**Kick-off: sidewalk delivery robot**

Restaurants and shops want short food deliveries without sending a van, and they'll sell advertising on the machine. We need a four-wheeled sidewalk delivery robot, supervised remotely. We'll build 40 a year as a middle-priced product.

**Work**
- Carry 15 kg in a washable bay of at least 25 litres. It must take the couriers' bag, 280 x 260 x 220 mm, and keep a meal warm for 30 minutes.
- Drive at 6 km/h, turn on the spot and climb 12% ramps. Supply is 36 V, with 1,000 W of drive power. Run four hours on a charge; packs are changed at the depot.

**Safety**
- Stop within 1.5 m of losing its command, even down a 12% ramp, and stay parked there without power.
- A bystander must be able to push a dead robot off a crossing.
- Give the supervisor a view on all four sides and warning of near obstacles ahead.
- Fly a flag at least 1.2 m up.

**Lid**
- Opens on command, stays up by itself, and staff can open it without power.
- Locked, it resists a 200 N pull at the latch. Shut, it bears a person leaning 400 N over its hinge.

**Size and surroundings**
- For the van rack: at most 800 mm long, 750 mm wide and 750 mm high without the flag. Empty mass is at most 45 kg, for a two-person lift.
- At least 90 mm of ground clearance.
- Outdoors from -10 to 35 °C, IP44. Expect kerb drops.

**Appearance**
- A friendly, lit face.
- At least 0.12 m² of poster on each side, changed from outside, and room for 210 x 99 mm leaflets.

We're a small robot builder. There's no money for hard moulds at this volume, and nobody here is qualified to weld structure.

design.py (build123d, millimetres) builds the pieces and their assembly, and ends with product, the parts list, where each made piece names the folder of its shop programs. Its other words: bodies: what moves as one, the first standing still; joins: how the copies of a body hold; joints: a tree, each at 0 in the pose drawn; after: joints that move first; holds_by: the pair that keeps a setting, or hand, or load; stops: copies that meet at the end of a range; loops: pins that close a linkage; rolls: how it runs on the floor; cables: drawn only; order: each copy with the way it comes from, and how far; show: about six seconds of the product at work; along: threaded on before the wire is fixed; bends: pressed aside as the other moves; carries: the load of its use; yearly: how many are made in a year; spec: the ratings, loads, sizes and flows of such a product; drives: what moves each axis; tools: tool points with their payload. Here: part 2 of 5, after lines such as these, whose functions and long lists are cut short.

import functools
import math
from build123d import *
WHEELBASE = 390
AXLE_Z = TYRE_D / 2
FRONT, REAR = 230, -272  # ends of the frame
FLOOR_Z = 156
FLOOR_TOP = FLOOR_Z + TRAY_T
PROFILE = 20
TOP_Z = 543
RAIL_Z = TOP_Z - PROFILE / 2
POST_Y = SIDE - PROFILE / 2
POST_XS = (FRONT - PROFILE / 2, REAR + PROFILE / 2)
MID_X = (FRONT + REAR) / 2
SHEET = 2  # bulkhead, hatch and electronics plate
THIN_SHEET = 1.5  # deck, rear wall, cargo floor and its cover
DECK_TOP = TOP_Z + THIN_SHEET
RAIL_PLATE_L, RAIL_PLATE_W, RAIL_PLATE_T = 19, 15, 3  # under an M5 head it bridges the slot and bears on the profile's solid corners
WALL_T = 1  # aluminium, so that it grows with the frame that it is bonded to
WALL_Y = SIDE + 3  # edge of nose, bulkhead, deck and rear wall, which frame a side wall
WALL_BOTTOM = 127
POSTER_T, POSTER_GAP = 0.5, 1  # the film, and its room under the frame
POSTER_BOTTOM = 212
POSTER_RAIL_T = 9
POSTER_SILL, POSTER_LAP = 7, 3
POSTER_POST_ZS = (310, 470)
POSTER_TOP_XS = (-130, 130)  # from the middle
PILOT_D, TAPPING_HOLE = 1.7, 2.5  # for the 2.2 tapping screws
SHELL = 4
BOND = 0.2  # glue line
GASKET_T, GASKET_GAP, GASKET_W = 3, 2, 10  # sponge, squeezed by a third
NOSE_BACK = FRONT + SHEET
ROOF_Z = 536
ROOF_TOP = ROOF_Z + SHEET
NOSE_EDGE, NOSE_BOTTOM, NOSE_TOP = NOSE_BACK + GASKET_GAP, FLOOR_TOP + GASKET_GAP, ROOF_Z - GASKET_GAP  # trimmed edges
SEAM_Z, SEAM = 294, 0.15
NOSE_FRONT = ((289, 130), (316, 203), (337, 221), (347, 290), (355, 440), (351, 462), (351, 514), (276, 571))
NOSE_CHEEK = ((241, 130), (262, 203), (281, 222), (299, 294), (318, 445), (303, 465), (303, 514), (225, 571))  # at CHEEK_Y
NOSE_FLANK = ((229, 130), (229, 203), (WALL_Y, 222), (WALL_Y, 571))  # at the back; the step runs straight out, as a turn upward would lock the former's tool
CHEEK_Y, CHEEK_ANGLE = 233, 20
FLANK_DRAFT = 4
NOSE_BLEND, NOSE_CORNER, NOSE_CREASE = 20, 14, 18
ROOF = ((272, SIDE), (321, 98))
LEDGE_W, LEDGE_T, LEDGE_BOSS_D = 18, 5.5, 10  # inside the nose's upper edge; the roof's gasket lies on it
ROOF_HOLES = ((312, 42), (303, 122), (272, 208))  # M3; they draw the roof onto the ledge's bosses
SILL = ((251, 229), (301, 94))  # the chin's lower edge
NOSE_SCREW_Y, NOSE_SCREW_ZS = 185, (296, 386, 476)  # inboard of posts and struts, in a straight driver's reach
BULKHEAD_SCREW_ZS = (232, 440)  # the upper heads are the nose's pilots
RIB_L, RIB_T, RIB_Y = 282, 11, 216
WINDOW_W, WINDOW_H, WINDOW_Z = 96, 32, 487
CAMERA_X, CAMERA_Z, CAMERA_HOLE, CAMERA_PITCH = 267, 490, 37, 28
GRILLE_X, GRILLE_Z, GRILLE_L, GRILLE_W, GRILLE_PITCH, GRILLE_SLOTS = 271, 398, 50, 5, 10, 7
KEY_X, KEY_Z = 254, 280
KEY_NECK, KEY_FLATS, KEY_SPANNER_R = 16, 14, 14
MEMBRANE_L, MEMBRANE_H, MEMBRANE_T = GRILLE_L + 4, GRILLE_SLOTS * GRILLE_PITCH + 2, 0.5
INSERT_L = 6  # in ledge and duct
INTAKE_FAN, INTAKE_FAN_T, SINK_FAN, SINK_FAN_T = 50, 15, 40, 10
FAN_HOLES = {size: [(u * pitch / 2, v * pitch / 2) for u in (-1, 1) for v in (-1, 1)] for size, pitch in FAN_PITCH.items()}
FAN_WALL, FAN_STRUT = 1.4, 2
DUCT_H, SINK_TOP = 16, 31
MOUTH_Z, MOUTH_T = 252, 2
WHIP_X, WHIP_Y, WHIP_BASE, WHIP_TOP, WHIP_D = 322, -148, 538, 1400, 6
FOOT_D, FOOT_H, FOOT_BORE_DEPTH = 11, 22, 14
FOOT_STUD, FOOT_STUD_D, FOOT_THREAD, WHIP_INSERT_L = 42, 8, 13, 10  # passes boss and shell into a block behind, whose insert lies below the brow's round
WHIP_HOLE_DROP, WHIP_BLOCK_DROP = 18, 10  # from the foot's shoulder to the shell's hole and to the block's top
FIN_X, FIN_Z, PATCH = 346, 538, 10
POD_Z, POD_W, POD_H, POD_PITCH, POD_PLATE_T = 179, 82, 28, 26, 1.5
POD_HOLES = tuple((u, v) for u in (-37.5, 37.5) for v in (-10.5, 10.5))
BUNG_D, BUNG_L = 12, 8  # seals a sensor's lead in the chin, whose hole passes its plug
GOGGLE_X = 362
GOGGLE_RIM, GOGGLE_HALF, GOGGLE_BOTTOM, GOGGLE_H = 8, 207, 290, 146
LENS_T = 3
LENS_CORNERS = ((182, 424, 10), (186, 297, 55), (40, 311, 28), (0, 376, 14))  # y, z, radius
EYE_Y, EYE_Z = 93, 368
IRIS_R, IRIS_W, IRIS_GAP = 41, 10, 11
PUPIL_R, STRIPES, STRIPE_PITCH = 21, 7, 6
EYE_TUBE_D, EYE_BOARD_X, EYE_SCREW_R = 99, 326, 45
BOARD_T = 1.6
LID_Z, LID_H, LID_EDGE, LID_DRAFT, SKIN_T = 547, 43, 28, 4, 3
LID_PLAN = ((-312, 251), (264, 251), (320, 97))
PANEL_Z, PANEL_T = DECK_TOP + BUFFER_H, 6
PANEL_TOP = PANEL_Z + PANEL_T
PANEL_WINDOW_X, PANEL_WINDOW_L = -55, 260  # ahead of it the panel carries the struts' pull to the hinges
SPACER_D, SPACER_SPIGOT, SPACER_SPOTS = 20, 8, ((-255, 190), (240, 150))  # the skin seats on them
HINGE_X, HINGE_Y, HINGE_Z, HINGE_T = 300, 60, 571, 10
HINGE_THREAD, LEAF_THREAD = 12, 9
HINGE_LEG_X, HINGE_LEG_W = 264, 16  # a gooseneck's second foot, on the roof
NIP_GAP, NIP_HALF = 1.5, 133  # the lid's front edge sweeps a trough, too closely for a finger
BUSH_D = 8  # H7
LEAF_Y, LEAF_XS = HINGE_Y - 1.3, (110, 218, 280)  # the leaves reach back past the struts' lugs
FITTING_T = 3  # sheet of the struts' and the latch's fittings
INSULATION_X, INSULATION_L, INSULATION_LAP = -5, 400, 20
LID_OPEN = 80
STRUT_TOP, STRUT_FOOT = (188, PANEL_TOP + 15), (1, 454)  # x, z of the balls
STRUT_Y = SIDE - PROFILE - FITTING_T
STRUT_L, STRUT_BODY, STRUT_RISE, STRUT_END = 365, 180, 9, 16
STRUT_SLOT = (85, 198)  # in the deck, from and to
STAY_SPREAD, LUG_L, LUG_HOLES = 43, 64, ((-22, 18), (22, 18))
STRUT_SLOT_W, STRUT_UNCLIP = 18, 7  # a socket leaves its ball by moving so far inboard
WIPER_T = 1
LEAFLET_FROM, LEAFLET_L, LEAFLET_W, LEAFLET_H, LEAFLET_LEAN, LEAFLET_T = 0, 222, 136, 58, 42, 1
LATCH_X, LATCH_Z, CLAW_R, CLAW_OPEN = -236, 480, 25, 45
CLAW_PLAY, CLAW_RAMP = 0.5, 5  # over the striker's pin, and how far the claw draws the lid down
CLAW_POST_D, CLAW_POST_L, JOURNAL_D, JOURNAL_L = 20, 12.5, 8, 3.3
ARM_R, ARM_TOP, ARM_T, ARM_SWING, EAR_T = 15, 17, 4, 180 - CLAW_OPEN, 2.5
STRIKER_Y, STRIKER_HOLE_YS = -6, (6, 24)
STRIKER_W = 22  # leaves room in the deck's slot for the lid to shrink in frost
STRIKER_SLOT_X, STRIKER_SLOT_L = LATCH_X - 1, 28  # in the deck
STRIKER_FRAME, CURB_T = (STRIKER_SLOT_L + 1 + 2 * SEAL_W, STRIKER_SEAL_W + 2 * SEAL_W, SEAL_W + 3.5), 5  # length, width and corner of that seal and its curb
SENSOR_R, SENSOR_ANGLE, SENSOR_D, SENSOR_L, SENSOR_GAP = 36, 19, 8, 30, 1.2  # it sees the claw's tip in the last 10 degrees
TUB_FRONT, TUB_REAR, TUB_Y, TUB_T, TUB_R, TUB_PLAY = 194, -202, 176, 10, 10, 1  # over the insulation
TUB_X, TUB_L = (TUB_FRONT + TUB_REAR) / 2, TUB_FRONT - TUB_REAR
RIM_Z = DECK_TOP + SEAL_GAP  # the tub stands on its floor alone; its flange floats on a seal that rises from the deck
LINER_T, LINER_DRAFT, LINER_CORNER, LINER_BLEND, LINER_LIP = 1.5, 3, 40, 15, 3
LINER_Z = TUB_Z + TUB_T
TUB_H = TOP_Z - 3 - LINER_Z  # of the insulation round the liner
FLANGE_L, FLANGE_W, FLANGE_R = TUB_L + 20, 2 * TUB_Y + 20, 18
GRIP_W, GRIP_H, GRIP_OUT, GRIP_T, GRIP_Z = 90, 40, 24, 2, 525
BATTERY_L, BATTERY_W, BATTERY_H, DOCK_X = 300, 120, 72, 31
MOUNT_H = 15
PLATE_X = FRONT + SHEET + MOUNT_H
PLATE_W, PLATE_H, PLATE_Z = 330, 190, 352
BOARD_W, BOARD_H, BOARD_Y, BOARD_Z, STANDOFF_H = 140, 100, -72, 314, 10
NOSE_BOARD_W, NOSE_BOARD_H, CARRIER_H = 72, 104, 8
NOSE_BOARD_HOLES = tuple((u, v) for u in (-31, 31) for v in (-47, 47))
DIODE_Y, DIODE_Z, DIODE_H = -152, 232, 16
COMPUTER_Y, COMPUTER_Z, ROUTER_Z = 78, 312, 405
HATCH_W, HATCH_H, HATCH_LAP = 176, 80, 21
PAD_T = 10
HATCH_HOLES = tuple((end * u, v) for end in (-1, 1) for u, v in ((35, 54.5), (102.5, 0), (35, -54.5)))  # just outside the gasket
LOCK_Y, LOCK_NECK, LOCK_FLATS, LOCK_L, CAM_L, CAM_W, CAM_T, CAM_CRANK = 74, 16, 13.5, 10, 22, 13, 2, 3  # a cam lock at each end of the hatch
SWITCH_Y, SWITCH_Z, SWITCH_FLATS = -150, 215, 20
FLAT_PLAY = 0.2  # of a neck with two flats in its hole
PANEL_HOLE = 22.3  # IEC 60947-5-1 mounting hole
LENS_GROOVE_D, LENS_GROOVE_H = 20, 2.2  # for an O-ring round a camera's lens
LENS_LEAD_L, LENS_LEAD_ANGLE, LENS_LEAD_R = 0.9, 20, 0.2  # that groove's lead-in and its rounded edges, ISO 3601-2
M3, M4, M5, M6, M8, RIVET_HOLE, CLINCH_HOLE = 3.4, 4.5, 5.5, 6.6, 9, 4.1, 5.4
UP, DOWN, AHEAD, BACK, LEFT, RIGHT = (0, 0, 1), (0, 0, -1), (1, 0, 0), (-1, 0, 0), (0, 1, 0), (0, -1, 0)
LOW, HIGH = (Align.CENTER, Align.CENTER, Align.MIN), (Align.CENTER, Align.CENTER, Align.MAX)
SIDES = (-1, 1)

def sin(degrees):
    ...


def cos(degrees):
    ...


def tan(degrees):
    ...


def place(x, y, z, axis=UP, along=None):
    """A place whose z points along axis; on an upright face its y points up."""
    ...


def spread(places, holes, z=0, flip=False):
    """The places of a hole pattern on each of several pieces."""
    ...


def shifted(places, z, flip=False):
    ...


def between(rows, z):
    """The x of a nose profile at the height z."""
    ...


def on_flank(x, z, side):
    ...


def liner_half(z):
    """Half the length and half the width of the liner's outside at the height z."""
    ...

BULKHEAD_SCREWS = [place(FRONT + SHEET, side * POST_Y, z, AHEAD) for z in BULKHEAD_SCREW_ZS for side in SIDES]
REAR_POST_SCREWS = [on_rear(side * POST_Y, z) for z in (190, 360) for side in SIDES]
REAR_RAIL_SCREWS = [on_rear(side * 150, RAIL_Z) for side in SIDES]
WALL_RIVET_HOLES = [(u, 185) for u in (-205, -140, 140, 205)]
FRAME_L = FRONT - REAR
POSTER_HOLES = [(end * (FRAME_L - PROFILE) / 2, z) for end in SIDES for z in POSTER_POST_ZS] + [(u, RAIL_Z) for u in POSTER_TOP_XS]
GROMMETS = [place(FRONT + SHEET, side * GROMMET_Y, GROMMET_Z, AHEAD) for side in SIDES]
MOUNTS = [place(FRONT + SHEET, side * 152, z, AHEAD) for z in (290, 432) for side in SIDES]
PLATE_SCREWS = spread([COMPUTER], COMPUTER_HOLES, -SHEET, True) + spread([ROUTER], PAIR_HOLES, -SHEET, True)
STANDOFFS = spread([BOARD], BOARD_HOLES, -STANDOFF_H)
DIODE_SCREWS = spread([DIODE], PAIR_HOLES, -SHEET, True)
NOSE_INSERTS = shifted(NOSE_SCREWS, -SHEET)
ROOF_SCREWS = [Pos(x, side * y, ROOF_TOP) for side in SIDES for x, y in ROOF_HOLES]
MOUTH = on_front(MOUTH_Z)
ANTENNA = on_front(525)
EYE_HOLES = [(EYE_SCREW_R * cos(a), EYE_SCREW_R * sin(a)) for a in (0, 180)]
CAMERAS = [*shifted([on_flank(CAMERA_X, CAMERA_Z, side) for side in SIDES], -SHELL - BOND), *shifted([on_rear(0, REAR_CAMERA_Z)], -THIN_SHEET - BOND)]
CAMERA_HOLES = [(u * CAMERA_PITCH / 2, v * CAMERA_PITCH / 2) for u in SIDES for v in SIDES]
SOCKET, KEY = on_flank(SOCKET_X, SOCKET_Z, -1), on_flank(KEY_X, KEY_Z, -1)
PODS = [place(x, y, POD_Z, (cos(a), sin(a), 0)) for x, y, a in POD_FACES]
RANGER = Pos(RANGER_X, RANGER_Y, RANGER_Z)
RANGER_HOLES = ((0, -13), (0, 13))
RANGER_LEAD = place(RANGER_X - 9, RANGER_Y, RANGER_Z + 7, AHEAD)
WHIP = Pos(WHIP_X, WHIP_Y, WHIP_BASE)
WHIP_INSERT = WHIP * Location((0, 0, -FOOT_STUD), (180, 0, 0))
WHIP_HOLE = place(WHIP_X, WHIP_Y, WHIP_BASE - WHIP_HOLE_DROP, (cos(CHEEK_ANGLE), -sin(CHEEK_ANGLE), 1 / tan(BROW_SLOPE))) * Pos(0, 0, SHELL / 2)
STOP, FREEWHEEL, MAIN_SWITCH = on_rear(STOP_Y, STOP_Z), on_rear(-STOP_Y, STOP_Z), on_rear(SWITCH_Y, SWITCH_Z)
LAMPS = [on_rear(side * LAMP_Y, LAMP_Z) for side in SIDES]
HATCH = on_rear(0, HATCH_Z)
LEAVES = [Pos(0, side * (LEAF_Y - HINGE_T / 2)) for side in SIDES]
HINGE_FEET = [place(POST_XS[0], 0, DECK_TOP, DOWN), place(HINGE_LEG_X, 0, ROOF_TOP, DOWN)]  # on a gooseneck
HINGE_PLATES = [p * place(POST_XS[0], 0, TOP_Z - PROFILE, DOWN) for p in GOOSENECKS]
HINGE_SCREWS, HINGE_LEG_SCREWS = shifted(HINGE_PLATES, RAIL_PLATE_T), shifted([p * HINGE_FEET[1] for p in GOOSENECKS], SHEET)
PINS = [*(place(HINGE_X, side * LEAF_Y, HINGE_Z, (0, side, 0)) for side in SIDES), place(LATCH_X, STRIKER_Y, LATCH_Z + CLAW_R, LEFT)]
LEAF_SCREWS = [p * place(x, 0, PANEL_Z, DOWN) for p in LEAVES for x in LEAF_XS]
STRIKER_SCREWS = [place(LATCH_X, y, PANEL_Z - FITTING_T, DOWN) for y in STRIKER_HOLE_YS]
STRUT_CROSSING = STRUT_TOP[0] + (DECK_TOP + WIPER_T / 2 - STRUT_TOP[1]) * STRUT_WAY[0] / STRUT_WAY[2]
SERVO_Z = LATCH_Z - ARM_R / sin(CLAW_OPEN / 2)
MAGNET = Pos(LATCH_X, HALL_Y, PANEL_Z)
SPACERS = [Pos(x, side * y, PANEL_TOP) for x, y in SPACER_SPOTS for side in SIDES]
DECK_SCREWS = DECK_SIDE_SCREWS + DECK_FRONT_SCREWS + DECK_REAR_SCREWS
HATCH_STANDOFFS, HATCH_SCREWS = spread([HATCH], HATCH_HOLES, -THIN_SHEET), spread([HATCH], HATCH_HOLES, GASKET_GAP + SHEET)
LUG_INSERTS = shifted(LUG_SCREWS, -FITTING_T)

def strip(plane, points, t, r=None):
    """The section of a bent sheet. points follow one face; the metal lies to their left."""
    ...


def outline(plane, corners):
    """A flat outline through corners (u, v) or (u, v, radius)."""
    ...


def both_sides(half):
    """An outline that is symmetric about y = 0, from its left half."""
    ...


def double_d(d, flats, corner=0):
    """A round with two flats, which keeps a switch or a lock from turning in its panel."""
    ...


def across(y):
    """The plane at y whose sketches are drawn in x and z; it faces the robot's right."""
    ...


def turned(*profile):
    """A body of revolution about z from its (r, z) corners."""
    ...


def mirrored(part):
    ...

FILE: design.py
def make_bulkhead():
    """The wall behind the nose; its top is bent forward as the nose's roof."""
    top, neck = ROOF_TOP, POST_Y + 3
    with BuildPart() as wall:
        extrude(strip(Plane.XZ, [(FRONT + 10, top), (FRONT, top), (FRONT, top - 10)], SHEET), neck, both=True)
        extrude(outline(Plane.YZ.offset(FRONT), [(-WALL_Y, FLOOR_TOP), (WALL_Y, FLOOR_TOP), (WALL_Y, top - 5), (-WALL_Y, top - 5)]), SHEET, AHEAD)
        extrude(outline(Plane.XY.offset(top), both_sides([(FRONT + 5, WALL_Y), (*ROOF[0], NOSE_CORNER), (*ROOF[1], NOSE_CREASE)])), SHEET, DOWN)
        with BuildSketch(Plane(place(FRONT, 0, PLATE_Z, AHEAD))):  # reaches the back of the electronics plate
            RectangleRounded(PLATE_W - 60, PLATE_H - 10, 15)
            with Locations((0, 483 - PLATE_Z)):  # lightening; a web stands under each hinge
                with GridLocations(2 * HINGE_Y + HINGE_T, 0, 3, 1):
                    RectangleRounded(110, 54, 10)
            with Locations((0, 212 - PLATE_Z)):
                RectangleRounded(130, 68, 10)
            with Locations((-DIODE_Y + 8, 212 - PLATE_Z)):
                RectangleRounded(72, 68, 10)
        extrude(amount=SHEET, mode=Mode.SUBTRACT)
        for places, d, depth in ((BULKHEAD_SCREWS + MOUNTS + NOSE_INSERTS + DIODE_SCREWS, M4, 3), (GROMMETS, 25, 3), (ROOF_SCREWS, M3, 3), (HINGE_LEG_SCREWS, M5, 3)):
            with Locations(*places):
                Hole(d / 2, depth)
    return wall.part


def make_deck():
    start, end = STRUT_SLOT
    with BuildPart() as deck:
        with BuildSketch(Plane.XY.offset(TOP_Z)):
            with Locations((MID_X - THIN_SHEET / 2, 0)):
                Rectangle(FRAME_L + THIN_SHEET, 2 * WALL_Y)
            fillet(vertices().group_by(Axis.X)[0], 2)
            with Locations((TUB_X, 0)):  # the tub lifts out through it
                RectangleRounded(TUB_L + 2 * TUB_PLAY, 2 * (TUB_Y + TUB_PLAY), TUB_R + TUB_PLAY, mode=Mode.SUBTRACT)
            with Locations((STRIKER_SLOT_X, -2.5)):
                RectangleRounded(STRIKER_SLOT_L, 31, 3, mode=Mode.SUBTRACT)
            for side in SIDES:
                with Locations(((start + end) / 2, side * (STRUT_Y - STRUT_RISE))):  # for a strut
                    RectangleRounded(end - start, STRUT_SLOT_W, 3, mode=Mode.SUBTRACT)
                with Locations((STRUT_TOP[0], side * (STRUT_Y + 3))):  # and its stud
                    RectangleRounded(12, 18, 3, mode=Mode.SUBTRACT)
                with Locations(*[(x, side * POST_Y) for x in POST_XS]):  # the corner screws' plates locate it
                    RectangleRounded(RAIL_PLATE_W + 2 * BOND, RAIL_PLATE_L + 2 * BOND, 2, mode=Mode.SUBTRACT)
        extrude(amount=THIN_SHEET)
        for places, d in ((DECK_SCREWS, M4), (shifted(HINGE_PLATES, -PROFILE), M5)):
            with Locations(*places):
                Hole(d / 2, 6)
    return deck.part


def make_rear_wall():
    with BuildPart() as wall:
        extrude(outline(Plane.YZ.offset(REAR), [(-WALL_Y, FLOOR_Z - 10, 4), (WALL_Y, FLOOR_Z - 10, 4), (WALL_Y, TOP_Z), (-WALL_Y, TOP_Z)]), THIN_SHEET, BACK)
        for where, w, h in ((HATCH, HATCH_W, HATCH_H), (CAMERAS[2], CAMERA_HOLE, CAMERA_HOLE)):
            with BuildSketch(Plane(where)):
                RectangleRounded(w, h, 3)
            extrude(amount=5, both=True, mode=Mode.SUBTRACT)
        extrude(MAIN_SWITCH * double_d(PANEL_HOLE, SWITCH_FLATS + FLAT_PLAY), 5, both=True, mode=Mode.SUBTRACT)
        for places, d in ((REAR_POST_SCREWS + REAR_RAIL_SCREWS, M4), ([STOP, FREEWHEEL, *LAMPS], PANEL_HOLE), (HATCH_STANDOFFS, 7.1)):
            with Locations(*places):
                Hole(d / 2, 3)
    return wall.part


def make_battery_hatch():
    with BuildPart() as hatch:  # screwed on all four sides, so that pad and gasket can't bow it open
        with BuildSketch():
            RectangleRounded(HATCH_W + 2 * HATCH_LAP, HATCH_H + 2 * HATCH_LAP, 8)
            with Locations(*HATCH_HOLES):
                Circle(M4 / 2, mode=Mode.SUBTRACT)
            with GridLocations(2 * LOCK_Y, 0, 2, 1):
                add(double_d(LOCK_NECK + FLAT_PLAY, LOCK_FLATS + FLAT_PLAY), mode=Mode.SUBTRACT)
        extrude(amount=SHEET)
    return hatch.part


def make_hatch_gasket():
    with BuildPart() as gasket:  # the hatch seats on six standoffs, which set the squeeze
        with BuildSketch():
            RectangleRounded(HATCH_W + 2 * GASKET_W, HATCH_H + 2 * GASKET_W, 8)
            RectangleRounded(HATCH_W, HATCH_H, 3, mode=Mode.SUBTRACT)
        extrude(amount=GASKET_T)
    return gasket.part


def make_battery_pad():
    with BuildPart() as pad:  # presses the battery into its dock
        with BuildSketch():
            RectangleRounded(BATTERY_W - 4, BATTERY_H - 6, 5)
        extrude(amount=PAD_T)
    return pad.part


def make_electronics_plate():
    with BuildPart() as plate:
        with BuildSketch(Plane.YZ.offset(PLATE_X)):
            with Locations((0, PLATE_Z)):
                RectangleRounded(PLATE_W, PLATE_H, 8)
            with Locations(*[(side * 88, ROUTER_Z - 2) for side in SIDES]):  # lightening
                RectangleRounded(92, 56, 10, mode=Mode.SUBTRACT)
            with Locations((COMPUTER_Y, COMPUTER_Z)):
                RectangleRounded(68, 66, 10, mode=Mode.SUBTRACT)
            with Locations((BOARD_Y, BOARD_Z)):
                RectangleRounded(BOARD_W - 36, BOARD_H - 24, 10, mode=Mode.SUBTRACT)
        extrude(amount=SHEET)
        for places, d in ((shifted(MOUNTS, MOUNT_H), M4), (PLATE_SCREWS, M4), (STANDOFFS, 4.2)):
            with Locations(*places):
                Hole(d / 2, 3)
    return plate.part


def liner_body(wall=0, brim=(FLANGE_L, FLANGE_W), brim_t=LINER_T):
    """The liner as a solid with its flange, or the room inside it with what lies over the flange."""
    (x, y), top = liner_half(RIM_Z + wall), RIM_Z + wall
    with BuildPart() as body:
        with BuildSketch(Plane((TUB_X, 0, top))):
            RectangleRounded(2 * (x - wall), 2 * (y - wall), LINER_CORNER - wall)
        extrude(amount=LINER_Z - RIM_Z, taper=LINER_DRAFT)
        fillet(body.edges().group_by(Axis.Z)[0], LINER_BLEND - wall)
        with BuildSketch(Plane((TUB_X, 0, top))):
            RectangleRounded(*brim, FLANGE_R)
        extrude(amount=brim_t)
        fillet(body.faces().filter_by(Plane.XY).sort_by(Axis.Z)[1].inner_wires()[0].edges(), LINER_LIP + wall)
    return body.part


def make_tub_liner():
    with BuildPart() as liner:  # one washable skin of food-contact sheet, whose flange covers the deck's seal and carries the lid's
        add(liner_body())
        add(liner_body(LINER_T), mode=Mode.SUBTRACT)
    return liner.part


def make_tub_floor():
    x, y = liner_half(LINER_Z)
    with BuildPart() as board:
        with BuildSketch():
            RectangleRounded(2 * x - 1, 2 * y - 1, TUB_R)
        extrude(amount=TUB_T)
    return board.part


def tub_wall(half):
    """A board of insulation that lies on one of the liner's drafted faces."""
    top = half + TUB_H * tan(LINER_DRAFT)
    with BuildPart() as board:
        extrude(outline(Plane.XY, [(-half, 0), (half, 0), (top, TUB_H), (-top, TUB_H)]), TUB_T, UP)
    return board.part


def make_tub_side():
    return tub_wall(liner_half(LINER_Z)[0] - 0.5)


def make_tub_end():
    return tub_wall(liner_half(LINER_Z)[1] - 0.5)


def make_tub_grip():
    with BuildPart() as grip:  # a cup pull inside the liner; the fingers go up behind its lip
        extrude(outline(Plane.YZ, [(0, 0), (0, GRIP_OUT, 8), (-14, GRIP_OUT), (-GRIP_H, GRIP_T), (-GRIP_H, 0)]), GRIP_W / 2, both=True)
        room = [(-GRIP_T, GRIP_T), (-GRIP_T, GRIP_OUT - GRIP_T, 6), (-GRIP_H, GRIP_OUT - GRIP_T), (-GRIP_H, GRIP_T)]
        extrude(outline(Plane.YZ, room), GRIP_W / 2 - GRIP_T, both=True, mode=Mode.SUBTRACT)
    return grip.part


# ---------------------------------------------------------------- side walls and poster frames, drawn as seen from outside


def make_side_wall(side=-1):
    with BuildPart() as wall:
        with BuildSketch():
            with Locations((0, (TOP_Z + WALL_BOTTOM) / 2)):
                Rectangle(FRAME_L, TOP_Z - WALL_BOTTOM)
            fillet(vertices().group_by(Axis.Y)[0], 4)
            with Locations(*[(-side * (end * WHEELBASE / 2 - MID_X), AXLE_Z) for end in SIDES]):  # over the axles
                Circle(13, mode=Mode.SUBTRACT)
            with Locations(*POSTER_HOLES):
                Circle(TAPPING_HOLE / 2, mode=Mode.SUBTRACT)
            with Locations(*WALL_RIVET_HOLES):
                Circle(RIVET_HOLE / 2, mode=Mode.SUBTRACT)
        extrude(amount=-WALL_T)
    return wall.part


def make_right_wall():
    return make_side_wall(-1)


def make_left_wall():
    return make_side_wall(1)


def make_poster():
    bottom, top = POSTER_BOTTOM + POSTER_SILL - POSTER_LAP, TOP_Z - PROFILE + POSTER_LAP
    with BuildPart() as poster:  # it is changed from outside: pushed up out of the sill, and drawn down over it
        with Locations((0, bottom)):
            Box(FRAME_L - 2 * PROFILE + 12, top - bottom, POSTER_T, align=(Align.CENTER, Align.MIN, Align.MIN))
    return poster.part


# Half of the poster rail's section (across, out from the wall): face, leg over the poster, and a hollow rib that takes the screws
POSTER_RAIL_HALF = ((8.5, POSTER_RAIL_T), (10, 7.5), (10, POSTER_GAP), (8.6, POSTER_GAP), (8.6, 6.9), (7.9, 7.6), (3.5, 7.6), (3.5, 0))
POSTER_RAIL = (*POSTER_RAIL_HALF, *((-u, v) for u, v in POSTER_RAIL_HALF[::-1]))
POSTER_RAIL_VOID = ((-2.3, 2), (2.3, 2), (2.3, 7.6), (-2.3, 7.6))
POSTER_SILL_SECTION = ((0, 0), (POSTER_SILL - POSTER_LAP, 0), (POSTER_SILL - POSTER_LAP, POSTER_GAP), (POSTER_SILL, POSTER_GAP), (POSTER_SILL, 3), (5.5, 4.5), (0, 4.5))
UPRIGHT_L = RAIL_Z - POSTER_BOTTOM


def poster_rail(start, end, mitres, pilots):
    """A length of poster rail along x; each mitre leans that end's cut toward +x on the +y side."""
    with BuildPart() as rail:
        extrude(outline(Plane.YZ.offset(start - PROFILE), POSTER_RAIL), end - start + 2 * PROFILE, AHEAD)
        extrude(outline(Plane.YZ.offset(start - PROFILE), POSTER_RAIL_VOID), end - start + 2 * PROFILE, AHEAD, mode=Mode.SUBTRACT)
        with Locations(*[(x, 0) for x in pilots]):
            Hole(PILOT_D / 2, 3)
        a, b = (PROFILE * tan(m) for m in mitres)
        cut = [(start - a, -PROFILE), (end - b, -PROFILE), (end + b, PROFILE), (start + a, PROFILE)]
        extrude(outline(Plane.XY, cut), PROFILE, both=True, mode=Mode.INTERSECT)
    return rail.part


RAIL_CUTS = {"top": (-(FRAME_L - PROFILE) / 2 + 0.1, (FRAME_L - PROFILE) / 2 - 0.1, (-45, 45)), "left": (0, UPRIGHT_L - 0.1, (0, 45)), "right": (0, UPRIGHT_L - 0.1, (0, -45))}
UPRIGHT_PILOTS = tuple(z - POSTER_BOTTOM for z in POSTER_POST_ZS)


def make_poster_top_rail():
    return poster_rail(*RAIL_CUTS["top"], POSTER_TOP_XS)


def make_poster_left_rail():
    return poster_rail(*RAIL_CUTS["left"], UPRIGHT_PILOTS)


def make_poster_right_rail():
    return poster_rail(*RAIL_CUTS["right"], UPRIGHT_PILOTS)


SILL_L = FRAME_L - 2 * PROFILE - 0.4


def make_poster_sill():
    with BuildPart() as sill:
        extrude(outline(Plane.YZ, POSTER_SILL_SECTION), SILL_L / 2, both=True)
    return sill.part


# ---------------------------------------------------------------- nose


def nose_slab(rows, wall):
    """Everything behind one of the nose's profiles, with its creases blended."""
    with BuildPart() as slab:
        with BuildSketch(Plane.XZ) as profile:
            Polygon((-700, rows[0][1]), *rows, (-700, rows[-1][1]), align=None)
            fillet(profile.vertices().sort_by(Axis.Y)[2:-2], NOSE_BLEND)
            if wall:
                offset(amount=-wall)
        extrude(amount=700, both=True)
    return slab.part


@functools.cache
def nose_body(wall=0):
    """The nose as a solid, or the room inside it; it runs on past the trimmed edges."""
    cheek = nose_slab([((x - NOSE_BACK) * cos(CHEEK_ANGLE), z) for x, z in NOSE_CHEEK], wall)
    flank = nose_slab([((y - WALL_Y) * cos(FLANK_DRAFT), z) for y, z in NOSE_FLANK], wall)
    with BuildPart() as body:
        add(nose_slab(NOSE_FRONT, wall))
        for side in SIDES:
            add(Location((NOSE_BACK, side * CHEEK_Y, 0), (0, 0, side * CHEEK_ANGLE)) * cheek, mode=Mode.INTERSECT)
            add(Location((NOSE_BACK, side * WALL_Y, 0), (0, 0, side * (90 - FLANK_DRAFT))) * flank, mode=Mode.INTERSECT)
        with Locations((NOSE_BACK - 12, 0, 138)):
            Box(200, 600, 416, align=(Align.MIN, Align.CENTER, Align.MIN), mode=Mode.INTERSECT)
        for radius, outer in ((NOSE_CORNER, True), (NOSE_CREASE, False)):
            rising = body.edges().filter_by(lambda e: e.bounding_box().size.Z > 0.01 and e.center().X > NOSE_BACK - 5)
            fillet(rising.filter_by(lambda e: (abs(e.center().Y) > 200) == outer), radius - wall)
    return body.part


def nose_shell(bottom, top):
    with BuildPart() as shell:
        add(nose_body())
        add(nose_body(SHELL), mode=Mode.SUBTRACT)
        with Locations((NOSE_EDGE, 0, bottom)):
            Box(200, 600, top - bottom, align=(Align.MIN, Align.CENTER, Align.MIN), mode=Mode.INTERSECT)
    return shell.part


def bonding_face():
    """The nose with its glue line, to cut the backs of what is bonded on it."""
    return Pos(BOND, 0, 0) * nose_body()


def front_openings():
    """The eyes and the camera window, in y and z."""
    with BuildSketch() as openings:
        with Locations(*[(side * EYE_Y, EYE_Z) for side in SIDES]):
            Circle(EYE_TUBE_D / 2 + 0.5)
        with Locations((0, WINDOW_Z)):
            RectangleRounded(WINDOW_W, WINDOW_H, 2.5)
    return openings.sketch


def flank_openings():
    """The camera's recess and the grille, in x and z."""
    with BuildSketch() as openings:
        with Locations((CAMERA_X, CAMERA_Z)):
            RectangleRounded(CAMERA_HOLE, CAMERA_HOLE, 2.5)
        with Locations((GRILLE_X, GRILLE_Z)):
            with GridLocations(0, GRILLE_PITCH, 1, GRILLE_SLOTS):
                SlotOverall(GRILLE_L, GRILLE_W)
    return openings.sketch


def key_opening():
    """The key switch's hole, in x and z."""
    return Pos(KEY_X, KEY_Z) * double_d(KEY_NECK + 0.8, KEY_FLATS + FLAT_PLAY, 2.5)


UPPER_NOSE_HOLES = ((SOCKET, 22.5, 6), (ANTENNA, 6, 6), (WHIP_HOLE, 14, 6))  # place, diameter, depth
CHIN_HOLES = ((MOUTH, 12, 6), (RANGER_LEAD, BUNG_D, 18), *((pod, BUNG_D, 32) for pod in PODS))


def make_upper_nose():
    with BuildPart() as nose:
        add(nose_shell(SEAM_Z + SEAM / 2, NOSE_TOP))
        extrude(Plane.YZ.offset(320) * front_openings(), 50, AHEAD, mode=Mode.SUBTRACT)
        for side in SIDES:
            extrude(across(side * 222) * flank_openings(), 20, (0, side, 0), mode=Mode.SUBTRACT)
        for where, d, depth in UPPER_NOSE_HOLES:
            with Locations(where):
                Hole(d / 2, depth)
    return nose.part


def make_chin():
    with BuildPart() as chin:
        add(nose_shell(NOSE_BOTTOM, SEAM_Z - SEAM / 2))
        extrude(across(-222) * key_opening(), 20, RIGHT, mode=Mode.SUBTRACT)
        for where, d, depth in CHIN_HOLES:
            with Locations(where):
                Hole(d / 2, depth)
    return chin.part

def make_nose_rib():
    """Bonded inside a flank, across the seam."""
    wall = WALL_Y - SHELL - BOND
    plan = [(NOSE_BACK, RIB_Y, 1), (NOSE_BACK + RIB_T, RIB_Y, 2), (NOSE_BACK + RIB_T, wall - RIB_T * tan(FLANK_DRAFT)), (NOSE_BACK, wall)]
    with BuildPart() as rib:
        extrude(outline(Plane.XY, plan), RIB_L / 2, both=True)
        for z in (z - NOSE_SCREW_ZS[1] for z in NOSE_SCREW_ZS):
            lug = [(RIB_Y + 3, z - 18), (RIB_Y + 3, z + 18), (NOSE_SCREW_Y - 10, z + 6, 4), (NOSE_SCREW_Y - 10, z - 6, 4)]
            extrude(outline(Plane.YZ.offset(NOSE_BACK), lug), RIB_T, AHEAD)
            with Locations(place(NOSE_BACK, NOSE_SCREW_Y, z, BACK)):
                Hole(2.5, RIB_T - 1.5)
        with Locations(*[place(NOSE_BACK, POST_Y, end * (BULKHEAD_SCREW_ZS[1] - NOSE_SCREW_ZS[1]), BACK) for end in SIDES]):  # either way up
            CounterSinkHole(4.9, 5.6, 3.6, 90)
        with Locations(*[on_flank(KEY_X, end * (KEY_Z - NOSE_SCREW_ZS[1]), 1) for end in SIDES]):  # for a socket on the key switch's nut
            Hole(KEY_SPANNER_R, 70)
    return rib.part


def edge_plan(corner, crease, flank, inset=0):
    """The plan of the nose's upper or lower edge."""
    with BuildSketch() as plan:
        add(outline(Plane.XY, both_sides([(FRONT - 30, flank), (*corner, NOSE_CORNER), (*crease, NOSE_CREASE)])[::-1]))
        if inset:
            offset(amount=-inset)
    return plan.sketch


def make_left_brow_ledge():
    """Bonded inside the nose's upper edge: a flat land for the roof's gasket, with bosses that set its squeeze."""
    with BuildPart() as ledge:
        with BuildSketch(Plane.XY.offset(NOSE_TOP)):
            with Locations((NOSE_EDGE, BOND / 2)):
                Rectangle(120, WALL_Y, align=(Align.MIN, Align.MIN))
            add(edge_plan(*ROOF, WALL_Y, LEDGE_W), mode=Mode.SUBTRACT)
        extrude(amount=-LEDGE_T)
        add(Pos(-BOND, -BOND) * nose_body(SHELL), mode=Mode.INTERSECT)
        with Locations(*[(x, y, ROOF_Z) for x, y in ROOF_HOLES]):
            Cylinder(LEDGE_BOSS_D / 2, INSERT_L + 2.5, align=HIGH)
            chamfer(ledge.edges().group_by(Axis.Z)[-1], 0.8)
            Hole(2, INSERT_L + 1)
    return ledge.part


def make_right_brow_ledge():
    return mirrored(make_left_brow_ledge())


def edge_gasket(edge, start, width, holes=()):
    """A strip that follows the nose's upper or lower edge."""
    with BuildPart() as gasket:
        with BuildSketch():
            add(edge_plan(*edge))
            add(edge_plan(*edge, width), mode=Mode.SUBTRACT)
            with Locations((start, 0)):
                Rectangle(200, 600, align=(Align.MIN, Align.CENTER), mode=Mode.INTERSECT)
            for hole in holes:
                with Locations(hole):
                    Circle(LEDGE_BOSS_D / 2 + 0.2, mode=Mode.SUBTRACT)
        extrude(amount=GASKET_T)
    return gasket.part


def make_roof_gasket():
    return edge_gasket((*ROOF, WALL_Y), NOSE_EDGE, LEDGE_W, both_sides(ROOF_HOLES))


def make_sill_gasket():
    return edge_gasket((*SILL, SILL[0][1] + 3), NOSE_BACK + GASKET_T, GASKET_W)


def make_flank_gasket():
    top, wall, low = ROOF_Z - GASKET_T, WALL_Y - SHELL, SILL[0][1] - 7
    with BuildPart() as gasket:  # between the bulkhead and the nose's back edge; the ribs seat beside it
        extrude(outline(Plane.XY, [(WALL_Y, FLOOR_TOP), (WALL_Y, top), (wall, top), (wall, 243), (wall - 3, 238), (wall - 3, 224), (low, 216), (low, FLOOR_TOP)]), GASKET_T, UP)
    return gasket.part


def lens_outline(grow=0):
    with BuildSketch() as lens:
        add(outline(Plane.XY, [*LENS_CORNERS, *((-y, z, r) for y, z, r in LENS_CORNERS[-2::-1])]))
        if grow:
            offset(amount=grow)
    return lens.sketch


def goggle_body():
    """The raised surround: a rounded front edge, the seam behind its bezel, then a flare that grows where the cheeks fall away."""
    edge, count = lens_outline().face().outer_wire(), 150  # runs clockwise
    rings = [[] for _ in range(10)]
    for k in range(count):
        p, way = edge.position_at(k / count), edge.tangent_at(k / count)
        out = Vector(-way.Y, way.X)
        rim = p + out * GOGGLE_RIM
        skin = min(between(NOSE_FRONT, rim.Y), between(NOSE_CHEEK, rim.Y) + (CHEEK_Y - abs(rim.X)) * tan(CHEEK_ANGLE))
        height = GOGGLE_X - 4 - skin - 1
        flare = height * (0.2 + 0.25 * abs(out.X))
        steps = [(GOGGLE_X, -2.5), (GOGGLE_X - 0.9, -0.8), (GOGGLE_X - 3, 0), (GOGGLE_X - 3.5, -0.6), (GOGGLE_X - 4, 0)]
        steps += [(GOGGLE_X - 4 - down * height, wide * flare) for down, wide in ((0.5, 0.12), (0.8, 0.35), (0.96, 0.68), (1.04, 1))]
        for ring, (x, wider) in zip(rings, [*steps, (280, flare)]):
            ring.append(Vector(x, *tuple(rim + out * wider)[:2]))
    even = [k / count for k in range(count + 1)]
    return Solid.make_loft([Wire([Edge.make_spline(ring, periodic=True, parameters=even)]) for ring in rings], ruled=True)


def make_left_goggle_rim():
    seat = GOGGLE_X - LENS_T - 0.1
    with BuildPart() as rim:
        add(goggle_body())
        with Locations((GOGGLE_X, 0.05, GOGGLE_BOTTOM)):  # in two halves that fit the printer
            Box(200, GOGGLE_HALF, GOGGLE_H, align=(Align.CENTER, Align.MIN, Align.MIN), mode=Mode.INTERSECT)
        add(bonding_face(), mode=Mode.SUBTRACT)
        extrude(Plane.YZ.offset(seat) * lens_outline(-4), 70, BACK, mode=Mode.SUBTRACT)  # hollow behind
        extrude(Plane.YZ.offset(seat) * lens_outline(0.3), 5, AHEAD, mode=Mode.SUBTRACT)
    return rim.part


def make_right_goggle_rim():
    return mirrored(make_left_goggle_rim())


def make_eye_tube():
    length = GOGGLE_X - LENS_T - EYE_BOARD_X
    with BuildPart() as tube:  # holds an eye's board behind the lens
        Cylinder(EYE_TUBE_D / 2, length, align=HIGH)
        Hole(EYE_TUBE_D / 2 - 2)
        with Locations(*[(u, v, -length) for u, v in EYE_HOLES]):
            Cylinder(4.3, 9, align=LOW)
            Cylinder(0.85, 7, align=LOW, mode=Mode.SUBTRACT)
    return tube.part


def iris_arc(play=0):
    with BuildSketch() as arc:
        Circle(IRIS_R + IRIS_W / 2 - play)
        Circle(IRIS_R - IRIS_W / 2 + play, mode=Mode.SUBTRACT)
        with Locations((0, IRIS_GAP - 3 + play)):
            Rectangle(4 * IRIS_R, 2 * IRIS_R, align=(Align.CENTER, Align.MIN), mode=Mode.INTERSECT)
        fillet(arc.vertices().group_by(Axis.Y)[0], 2.5 - play)
    return arc.sketch


def pupil_stripes(play=0):
    with BuildSketch() as stripes:
        for k in range(STRIPES):
            v = (k - STRIPES // 2) * STRIPE_PITCH
            with Locations((0, v)):
                SlotOverall(2 * round(math.sqrt(PUPIL_R**2 - v**2)) - 2 * play, STRIPE_PITCH / 2 + 0.2 - 2 * play)
    return stripes.sketch


def make_goggle_lens():
    with BuildPart() as lens:
        with BuildSketch():
            add(lens_outline())
            with Locations(*[(side * EYE_Y, EYE_Z) for side in SIDES]):
                add(pupil_stripes(), mode=Mode.SUBTRACT)
                add(iris_arc(), mode=Mode.SUBTRACT)
                add(iris_arc(), rotation=180, mode=Mode.SUBTRACT)
        extrude(amount=LENS_T)
    return lens.part


def make_iris_light_guide():
    with BuildPart() as guide:
        extrude(iris_arc(0.1), LENS_T)
    return guide.part


def make_pupil_light_guide():
    with BuildPart() as guide:
        Cylinder(PUPIL_R + 3, 1.5, align=HIGH)
        extrude(pupil_stripes(0.15), LENS_T)
    return guide.part


def make_eye_board():
    with BuildPart() as board:
        Cylinder(EYE_TUBE_D / 2, BOARD_T, align=LOW)
        with Locations(*EYE_HOLES):
            Hole(1.35)
    return board.part


def make_nose_board():
    with BuildPart() as board:
        Box(NOSE_BOARD_W, NOSE_BOARD_H, BOARD_T, align=LOW)
        with Locations(*NOSE_BOARD_HOLES):
            Hole(1.35)
    return board.part


def make_nose_board_carrier():
    with BuildPart() as carrier:  # bonded between the eyes
        with BuildSketch():
            RectangleRounded(NOSE_BOARD_W, NOSE_BOARD_H, 5)
            RectangleRounded(NOSE_BOARD_W - 20, NOSE_BOARD_H - 20, 5, mode=Mode.SUBTRACT)
        extrude(amount=2)
        with Locations(*[(u, v, CARRIER_H) for u, v in NOSE_BOARD_HOLES]):
            Cylinder(3, CARRIER_H, align=HIGH)
            Hole(PILOT_D / 2, CARRIER_H - 1.5)
    return carrier.part


MOUTH_LIGHT = (40, 14)


def make_mouth():
    with BuildPart() as mouth:
        with BuildSketch() as smile:
            with BuildLine():
                ThreePointArc((-52, 15), (0, 10), (52, 15))
                ThreePointArc((52, 15), (0, -16), (-52, 15))
            make_face()
            fillet(smile.vertices(), 3)
            with Locations((0, -4)):
                SlotOverall(*MOUTH_LIGHT, mode=Mode.SUBTRACT)
        extrude(amount=MOUTH_T)
    return mouth.part


def make_mouth_light_guide():
    with BuildPart() as guide:
        with BuildSketch():
            with Locations((0, -4)):
                SlotOverall(MOUTH_LIGHT[0] - 0.2, MOUTH_LIGHT[1] - 0.2)
        extrude(amount=MOUTH_T)
    return guide.part


FRONT_CAMERA = (80, 20, 16)


def make_front_camera_housing():
    w, h, deep = FRONT_CAMERA
    with BuildPart() as housing:
        with BuildSketch():
            RectangleRounded(WINDOW_W + 12, WINDOW_H + 6, 3)
        extrude(amount=-2)
        with BuildSketch():  # sleeve
            SlotOverall(w + 5, h + 5)
        extrude(amount=-deep - 3)
        with BuildSketch():
            SlotOverall(w + 0.3, h + 0.3)
        extrude(amount=-deep - 1, mode=Mode.SUBTRACT)
        with BuildSketch():  # passes a moulded USB-A plug
            RectangleRounded(20, 12, 2)
        extrude(amount=-deep - 3, mode=Mode.SUBTRACT)
    return housing.part


def make_camera_bezel():
    bore = LENS_GROOVE_D / 2
    mouth = bore + LENS_LEAD_L * tan(LENS_LEAD_ANGLE)
    with BuildPart() as bezel:
        with BuildSketch():
            RectangleRounded(CAMERA_HOLE + 6, CAMERA_HOLE + 6, 3)
        extrude(amount=-2)
        with BuildSketch():
            RectangleRounded(CAMERA_HOLE - 1.5, CAMERA_HOLE - 1.5, 2.5)
        extrude(amount=2)
        with Locations((0, 0, 2)):
            CounterSinkHole(9, 10, counter_sink_angle=90)
        groove = outline(Plane.XZ, [(0, -2), (mouth, -2), (bore, LENS_LEAD_L - 2), (bore, LENS_GROOVE_H - 2), (0, LENS_GROOVE_H - 2)])
        revolve(groove, Axis.Z, mode=Mode.SUBTRACT)  # the O-ring seals on the straight bore beyond the lead-in
        lead_in = bezel.faces().filter_by(GeomType.CONE).sort_by(Axis.Z)[0]
        fillet(lead_in.edges().filter_by(GeomType.CIRCLE), LENS_LEAD_R)
        with Locations(*CAMERA_HOLES):
            Hole(1.2)
    return bezel.part


def make_grille_membrane():
    with BuildPart() as membrane:  # an open mesh that keeps rain out and lets air and sound through
        with BuildSketch():
            RectangleRounded(MEMBRANE_L, MEMBRANE_H, 3)
        extrude(amount=MEMBRANE_T)
    return membrane.part


def make_fan_duct():
    with BuildPart() as duct:  # leads the left grille's air to the intake fan
        for size, depth in (((MEMBRANE_L, MEMBRANE_H), 0), ((INTAKE_FAN + 2, INTAKE_FAN + 4), DUCT_H)):
            with BuildSketch(Plane.XY.offset(-depth)):
                RectangleRounded(*size, 3)
        loft()
        with Locations((0, 0, MEMBRANE_T - BOND / 2)):  # two ears reach past the mesh and are bonded to the shell
            Box(32, MEMBRANE_H + 20, 3, align=HIGH)
        Box(MEMBRANE_L, MEMBRANE_H + 0.5, MEMBRANE_T, align=LOW, mode=Mode.SUBTRACT)
        for size, depth in (((GRILLE_L, MEMBRANE_H - 6), 0), ((INTAKE_FAN - 1, INTAKE_FAN + 6), DUCT_H - INSERT_L - 3)):
            with BuildSketch(Plane.XY.offset(-depth)):
                RectangleRounded(*size, 2)
        loft(mode=Mode.SUBTRACT)
        Hole(INTAKE_FAN / 2 - FAN_WALL)
        with Locations(*[(u, v, -DUCT_H) for u, v in FAN_HOLES[INTAKE_FAN]]):
            Hole(2.5, INSERT_L + 1)
    return duct.part


def sensor_pod(where):
    with BuildPart() as pod:
        with BuildSketch(Plane(where)):
            RectangleRounded(POD_W + 3, POD_H + 4, 4)
        extrude(amount=-36)
        add(bonding_face(), mode=Mode.SUBTRACT)
        with BuildSketch(Plane(where)):
            SlotOverall(POD_W - 7, POD_H - 6)
        extrude(amount=-40, mode=Mode.SUBTRACT)
        with Locations(*spread([where], POD_HOLES)):
            Hole(0.85, 7)
    return pod.part


def make_right_pod():
    return sensor_pod(PODS[0])


def make_centre_pod():
    return sensor_pod(PODS[1])


def make_left_pod():
    return mirrored(make_right_pod())


def make_pod_plate():
    with BuildPart() as plate:
        with BuildSketch():
            RectangleRounded(POD_W, POD_H, 2.5)
            with GridLocations(POD_PITCH, 0, 3, 1):
                Circle(8.15, mode=Mode.SUBTRACT)
            with Locations(*POD_HOLES):
                Circle(1.25, mode=Mode.SUBTRACT)
        extrude(amount=POD_PLATE_T)
    return plate.part


def make_ranger_bracket():
    with BuildPart() as bracket:
        with Locations(RANGER * Pos(8, 0, 0)):
            Box(50, 40, 30, align=(Align.MAX, Align.CENTER, Align.MAX))
        fillet(bracket.edges().filter_by(Axis.Z).group_by(Axis.X)[-1], 2)
        add(bonding_face(), mode=Mode.SUBTRACT)
        with Locations(*spread([RANGER], RANGER_HOLES, -30, True)):  # screws from below
            CounterBoreHole(M3 / 2, 3.5, 26, 31)
    return bracket.part


def make_antenna_fin():
    with BuildPart() as fin:
        extrude(outline(Plane.YZ.offset(FIN_X), [(-16, FIN_Z - 24), (16, FIN_Z - 24), (3.5, FIN_Z, 2), (-3.5, FIN_Z, 2)]), 23, BACK)
        add(Pos(0, 0, BOND) * nose_body(), mode=Mode.SUBTRACT)
        with Locations(ANTENNA):  # for the satellite antenna
            Box(PATCH + 0.4, PATCH + 0.4, 9, mode=Mode.SUBTRACT)
    return fin.part


def make_whip_boss():
    with BuildPart() as boss:
        with BuildSketch(Plane(WHIP * Rot(0, 0, -CHEEK_ANGLE))):
            with BuildLine():
                Polyline((0, 9), (-13, 11), (-13, -11), (0, -9))
                ThreePointArc((0, -9), (9, 0), (0, 9))
            make_face()
        extrude(amount=-26, taper=-4)
        add(bonding_face(), mode=Mode.SUBTRACT)
        with Locations(WHIP):
            Hole(FOOT_STUD_D / 2 + 0.15, FOOT_STUD)
    return boss.part


def make_whip_block():
    with BuildPart() as block:  # the foot's stud clamps the shell between this and the boss
        with Locations(WHIP * Location((0, 0, -FOOT_STUD), (0, 0, -CHEEK_ANGLE))):
            Box(32, 50, FOOT_STUD - WHIP_BLOCK_DROP, align=LOW)
        add(Pos(-BOND, 0, 0) * nose_body(SHELL), mode=Mode.INTERSECT)
        with Locations(WHIP_INSERT):
            CounterBoreHole(FOOT_STUD_D / 2 + 0.15, FOOT_STUD_D / 2 + 0.5, WHIP_INSERT_L + 1, FOOT_STUD)
    return block.part


def make_whip_foot():
    r, stud, bore = FOOT_D / 2, FOOT_STUD_D / 2, WHIP_D / 2 + 0.05
    floor = FOOT_H - FOOT_BORE_DEPTH
    return turned((0, -FOOT_STUD), (stud - 0.9, -FOOT_STUD), (stud, 0.9 - FOOT_STUD), (stud, 0), (r, 0),
                  (r, FOOT_H - 1), (r - 1, FOOT_H), (bore, FOOT_H), (bore, floor), (0, floor - bore / tan(59)))


# ---------------------------------------------------------------- lid


def lid_plan(inset=0):
    rear, corner, front = LID_PLAN
    with BuildSketch() as plan:
        add(outline(Plane.XY, both_sides([(*rear, 40), (*corner, 40), (*front, 120)])[::-1]))
        if inset:
            offset(amount=-inset)
    return plan.sketch


@functools.cache
def lid_body(wall=0):
    with BuildPart() as body:
        extrude(Plane.XY.offset(LID_Z) * lid_plan(wall), LID_H - wall, taper=LID_DRAFT)
        fillet(body.edges().group_by(Axis.Z)[-1], LID_EDGE - wall)
    return body.part


def make_lid_skin():
    with BuildPart() as skin:
        add(lid_body())
        add(lid_body(SKIN_T), mode=Mode.SUBTRACT)
    return skin.part


def make_skin_spacer():
    r, spigot, top = SPACER_D / 2, SPACER_SPIGOT / 2, LID_Z + LID_H - SKIN_T - PANEL_TOP
    return turned((0, -5), (spigot - 0.6, -5), (spigot, -4.4), (spigot, 0), (r, 0), (r, 2), (spigot, 6), (spigot, top - 6), (r, top - 2), (r, top), (0, top))


def make_lid_panel():
    with BuildPart() as panel:
        with BuildSketch(Plane.XY.offset(PANEL_Z)):
            add(lid_plan(SKIN_T + (PANEL_TOP - LID_Z) * tan(LID_DRAFT) + 0.1))
            with Locations((PANEL_WINDOW_X, 0)):  # lightening; the insulation is bonded over it
                RectangleRounded(PANEL_WINDOW_L, 2 * (TUB_Y - INSULATION_LAP), 30, mode=Mode.SUBTRACT)
            for side in SIDES:
                with Locations((HINGE_X - 32, side * (HINGE_Y + 5.4))):  # for a gooseneck
                    RectangleRounded(120, 13.2, 3, mode=Mode.SUBTRACT)
                with Locations((HINGE_X, side * (HINGE_Y + NIP_HALF + 10) / 2)):  # for the key of its pin, and the nip guard's end
                    RectangleRounded(60, NIP_HALF - HINGE_Y - 4, 3, mode=Mode.SUBTRACT)
                with Locations((STRUT_TOP[0] - 15, side * (STRUT_Y - STRUT_RISE - STRUT_UNCLIP / 2))):  # for a strut, with room to unclip it
                    RectangleRounded(76, STRUT_SLOT_W + STRUT_UNCLIP, 4, mode=Mode.SUBTRACT)
                with Locations((STRUT_TOP[0], side * (STRUT_Y + 3))):  # and its stud
                    RectangleRounded(10, 16, 4, mode=Mode.SUBTRACT)
        extrude(amount=PANEL_T)
        for places, d in ((LEAF_SCREWS + STRIKER_SCREWS, M4), (LUG_INSERTS, 5), ([MAGNET], 10.2), (SPACERS, SPACER_SPIGOT + 0.3)):
            with Locations(*places):
                Hole(d / 2, 10)
    return panel.part


def make_lid_insulation():
    with BuildPart() as foam:
        with BuildSketch():
            RectangleRounded(INSULATION_L, 2 * TUB_Y, 15)
            with Locations(*[p * Pos(LEAF_XS[0] - 14 - INSULATION_X, 0) for p in LEAVES]):
                Rectangle(INSULATION_L, HINGE_T + 2, align=(Align.MIN, Align.CENTER), mode=Mode.SUBTRACT)
        extrude(amount=TUB_T)
    return foam.part


def make_nip_guard():
    """Fills the gap under the lid's front edge with a trough about the hinge, so that no gap closes there as the lid swings."""
    (corner_x, corner_y), (front_x, front_y) = LID_PLAN[1:]
    drop, back = HINGE_Z - LID_Z, HINGE_LEG_X + HINGE_LEG_W / 2 + 1
    middle = front_x - HINGE_X  # how far the lid's edge lies ahead of the hinge
    end = middle - (NIP_HALF - front_y) * (front_x - corner_x) / (corner_y - front_y)
    wide, narrow = (math.hypot(ahead, drop) + NIP_GAP for ahead in (middle, end))
    low, high = (HINGE_Z + 2 - ahead * sin(LID_OPEN) - drop * cos(LID_OPEN) for ahead in (middle, end))  # just over the open lid's edge
    with BuildPart() as guard:
        extrude(outline(Plane.YZ.offset(back), [(-NIP_HALF, ROOF_TOP), (NIP_HALF, ROOF_TOP), (NIP_HALF, high), (front_y, low), (-front_y, low), (-NIP_HALF, high)]), 60, AHEAD)
        extrude(Plane.XY.offset(ROOF_TOP) * lid_plan(-2.5), LID_H, UP, mode=Mode.INTERSECT)
        with Locations((HINGE_X, 0, LID_Z - NIP_GAP)):
            Box(60, 2 * NIP_HALF, LID_H, align=(Align.MIN, Align.CENTER, Align.MIN), mode=Mode.SUBTRACT)
        trough = outline(Plane((HINGE_X, 0, HINGE_Z)), both_sides([(0, NIP_HALF), (narrow, NIP_HALF), (wide, front_y, 200)]))
        revolve(trough, Axis((HINGE_X, 0, HINGE_Z), LEFT), mode=Mode.SUBTRACT)
        with BuildSketch(Plane.XY.offset(ROOF_TOP)):
            with Locations((HINGE_X, 0)):
                RectangleRounded(20, 2 * front_y + 4, 3)  # here the roof is the trough's floor
                Rectangle(60, 3, align=(Align.MIN, Align.CENTER))  # drain
            with Locations(*both_sides(ROOF_HOLES)):
                RectangleRounded(7, 7, 1.4)
        extrude(amount=LID_H, mode=Mode.SUBTRACT)
    return guard.part


def strut_wiper(width):
    """One of the two rubber lips that close a slot of the deck round its strut."""
    start, end = STRUT_SLOT
    with BuildPart() as wiper:
        with BuildSketch():
            with Locations(((start + end) / 2, width / 2)):
                RectangleRounded(end - start + 12, abs(width), 1)
            with Locations((STRUT_CROSSING, 0)):
                SlotOverall(28, 15, mode=Mode.SUBTRACT)
        extrude(amount=WIPER_T / 2, both=True)
    return wiper.part


def make_inner_strut_wiper():
    return strut_wiper(-15)


def make_outer_strut_wiper():
    return strut_wiper(26)


def make_leaflet_tray():
    t, half, lean = LEAFLET_T, LEAFLET_W / 2, LEAFLET_H * tan(LEAFLET_LEAN)
    with BuildPart() as tray:
        extrude(strip(Plane.XZ, [(0, LEAFLET_H), (0, 0), (LEAFLET_L, 0), (LEAFLET_L + lean, LEAFLET_H)], t), half - 2 * t, both=True)
        with Locations(place(LEAFLET_L + lean, 0, LEAFLET_H, (cos(LEAFLET_LEAN), 0, -sin(LEAFLET_LEAN))) * Pos(0, 55, 0)):  # thumb scoop
            Hole(78, 3)
        extrude(strip(Plane.YZ.offset(4), [(-half, 10), (-half, 0), (half, 0), (half, 10)], t), LEAFLET_L - 8, AHEAD)
        for y in (t - half, half):
            extrude(outline(across(y), [(0, 3), (LEAFLET_L + 2, 3), (LEAFLET_L + lean, LEAFLET_H, 0.6), (0, LEAFLET_H, 1)]), t, RIGHT)
    return tray.part


# ---------------------------------------------------------------- hinges, strut brackets and latch


def make_gooseneck():
    start, toe = FRONT - PROFILE, FRONT + 0.2  # the toe lies against the deck's edge and keeps it square
    back, front, under = HINGE_LEG_X - HINGE_LEG_W / 2, HINGE_LEG_X + HINGE_LEG_W / 2, HINGE_Z - 8
    neck = [(start, DECK_TOP), (toe, DECK_TOP), (toe, TOP_Z - 1), (toe + 5, TOP_Z - 1), (toe + 5, under, 8), (back, under, 8), (back, ROOF_TOP), (front, ROOF_TOP),
            (front, under, 6), (HINGE_X, under), (HINGE_X, HINGE_Z + 8), (start, HINGE_Z + 8, 16)]
    with BuildPart() as hinge:
        with BuildSketch(Plane.XZ):
            add(outline(Plane.XY, neck))
            with Locations((HINGE_X, HINGE_Z)):
                Circle(8)
                Circle(BUSH_D / 2, mode=Mode.SUBTRACT)
        extrude(amount=HINGE_T / 2, both=True)
        with Locations(*HINGE_FEET):  # M5
            Cylinder(2.5, HINGE_THREAD, align=HIGH, mode=Mode.SUBTRACT)
            Cylinder(2.1, HINGE_THREAD + 3, align=HIGH, mode=Mode.SUBTRACT)
    return hinge.part


def make_hinge_leaf():
    start = LEAF_XS[0] - 12
    bar = [(start, PANEL_TOP), (HINGE_X - 12, PANEL_TOP), (HINGE_X, HINGE_Z - 7.5), (HINGE_X, HINGE_Z + 7.5), (start, PANEL_TOP + 14, 5)]
    with BuildPart() as leaf:
        with BuildSketch(Plane.XZ):
            add(outline(Plane.XY, bar))
            with Locations((HINGE_X, HINGE_Z)):
                Circle(7.5)
                Circle(2.5, mode=Mode.SUBTRACT)  # M5
        extrude(amount=HINGE_T / 2, both=True)
        with Locations(*[place(x, 0, PANEL_TOP, DOWN) for x in LEAF_XS]):  # M4
            Hole(2, LEAF_THREAD)
            Hole(1.65, LEAF_THREAD + 3)
    return leaf.part


def make_strut_lug():
    rise, root = STRUT_TOP[1] - PANEL_TOP, 3 * FITTING_T
    with BuildPart() as lug:
        extrude(strip(Plane.YZ, [(0, root), (0, 0), (26, 0)], FITTING_T), LUG_L / 2, both=True)
        extrude(outline(Plane.XZ, [(-LUG_L / 2, root), (LUG_L / 2, root), (LUG_L / 2, rise + 8, 10), (-LUG_L / 2, rise + 8, 10)]), FITTING_T, LEFT)
        with Locations(place(0, 0, rise, RIGHT)):
            Hole(3.25, 5)
        with Locations(*LUG_HOLES):
            Hole(M4 / 2, 4)
    return lug.part


def make_strut_stay():
    rise = RAIL_Z - STRUT_FOOT[1]
    leg = [(12, -12, 8), (STAY_SPREAD + 13, rise + 9, 4), (STAY_SPREAD - 6, rise + 9, 4)]
    with BuildPart() as stay:  # hangs from a side rail and carries a strut's foot
        with BuildSketch(Plane.XZ):
            add(outline(Plane.XY, [*leg, (0, 20, 3), *((-u, v, r) for u, v, r in leg[::-1])]))
            Circle(3.25, mode=Mode.SUBTRACT)
            with Locations(*[(end * STAY_SPREAD, rise) for end in SIDES]):
                Circle(M4 / 2, mode=Mode.SUBTRACT)
        extrude(amount=FITTING_T / 2, both=True)
    return stay.part


def make_striker():
    back, root, tip = STRIKER_Y - FITTING_T, PANEL_Z - 12, LATCH_Z + CLAW_R - 8
    with BuildPart() as striker:
        extrude(strip(Plane.YZ.offset(LATCH_X), [(STRIKER_HOLE_YS[1] + 8, PANEL_Z), (back, PANEL_Z), (back, root)], FITTING_T), STRIKER_W / 2, both=True)
        extrude(outline(across(back), [(LATCH_X - STRIKER_W / 2, root), (LATCH_X - 8, tip, 4), (LATCH_X + 8, tip, 4), (LATCH_X + STRIKER_W / 2, root)]), FITTING_T, LEFT)
        with Locations(PINS[2]):
            Hole(2.55, 4)
        with Locations(*STRIKER_SCREWS):
            Hole(M4 / 2, 4)
    return striker.part


def make_striker_plate():
    with BuildPart() as plate:  # spreads the striker's pull over the lid's panel
        with BuildSketch():
            with Locations((LATCH_X, STRIKER_HOLE_YS[0])):
                RectangleRounded(56, 90, 8)
            with Locations(*[(LATCH_X, y) for y in STRIKER_HOLE_YS]):
                Circle(2.7, mode=Mode.SUBTRACT)
        extrude(amount=SHEET)
    return plate.part


def make_striker_curb():
    with BuildPart() as curb:  # carries the striker's seal
        extrude(seal_plan(*STRIKER_FRAME), CURB_T)
    return curb.part


def make_latch_claw():
    def at(r, angle):
        return r * sin(angle), r * cos(angle)

    throat, under, crown = CLAW_R + 3 + CLAW_PLAY, CLAW_R - 4, CLAW_R + 11
    flag = SENSOR_R + SENSOR_D / 2 + 1  # the tip is raised to cover the sensor's face
    near, far, tail = LATCH_Z - SERVO_Z - ARM_R, ARM_R / tan(CLAW_OPEN / 2), 180 + CLAW_OPEN / 2  # where the arm's pin runs
    with BuildPart() as claw:
        with BuildSketch():
            with BuildLine():
                RadiusArc(at(crown, -26), at(crown, -2), crown)
                Line(at(crown, -2), at(flag, 6))
                RadiusArc(at(flag, 6), at(flag, 28), flag)
                Polyline(at(flag, 28), at(throat + CLAW_RAMP, 28), at(throat, 4))  # the ramp that draws the lid down
                RadiusArc(at(throat, 4), at(throat, -9), -throat)
                Polyline(at(throat, -9), at(under, -12), (8, 3), (-8, -3), (-17, 14), at(crown, -26))
            make_face()
            Circle(10)
            SlotCenterPoint(at(far / 2, tail), at(far, tail), 11)
            SlotCenterPoint(at((near + far) / 2, tail), at(far + 0.4, tail), 4.3, mode=Mode.SUBTRACT)
            Circle(JOURNAL_D / 2 + 0.125, mode=Mode.SUBTRACT)
        extrude(amount=FITTING_T)
    return claw.part


def make_claw_post():
    r, journal, top = CLAW_POST_D / 2, JOURNAL_D / 2, CLAW_POST_L + JOURNAL_L
    return turned((2.6, 0), (r, 0), (r, CLAW_POST_L), (journal, CLAW_POST_L), (journal, top - 0.3), (journal - 0.3, top), (2.6, top))
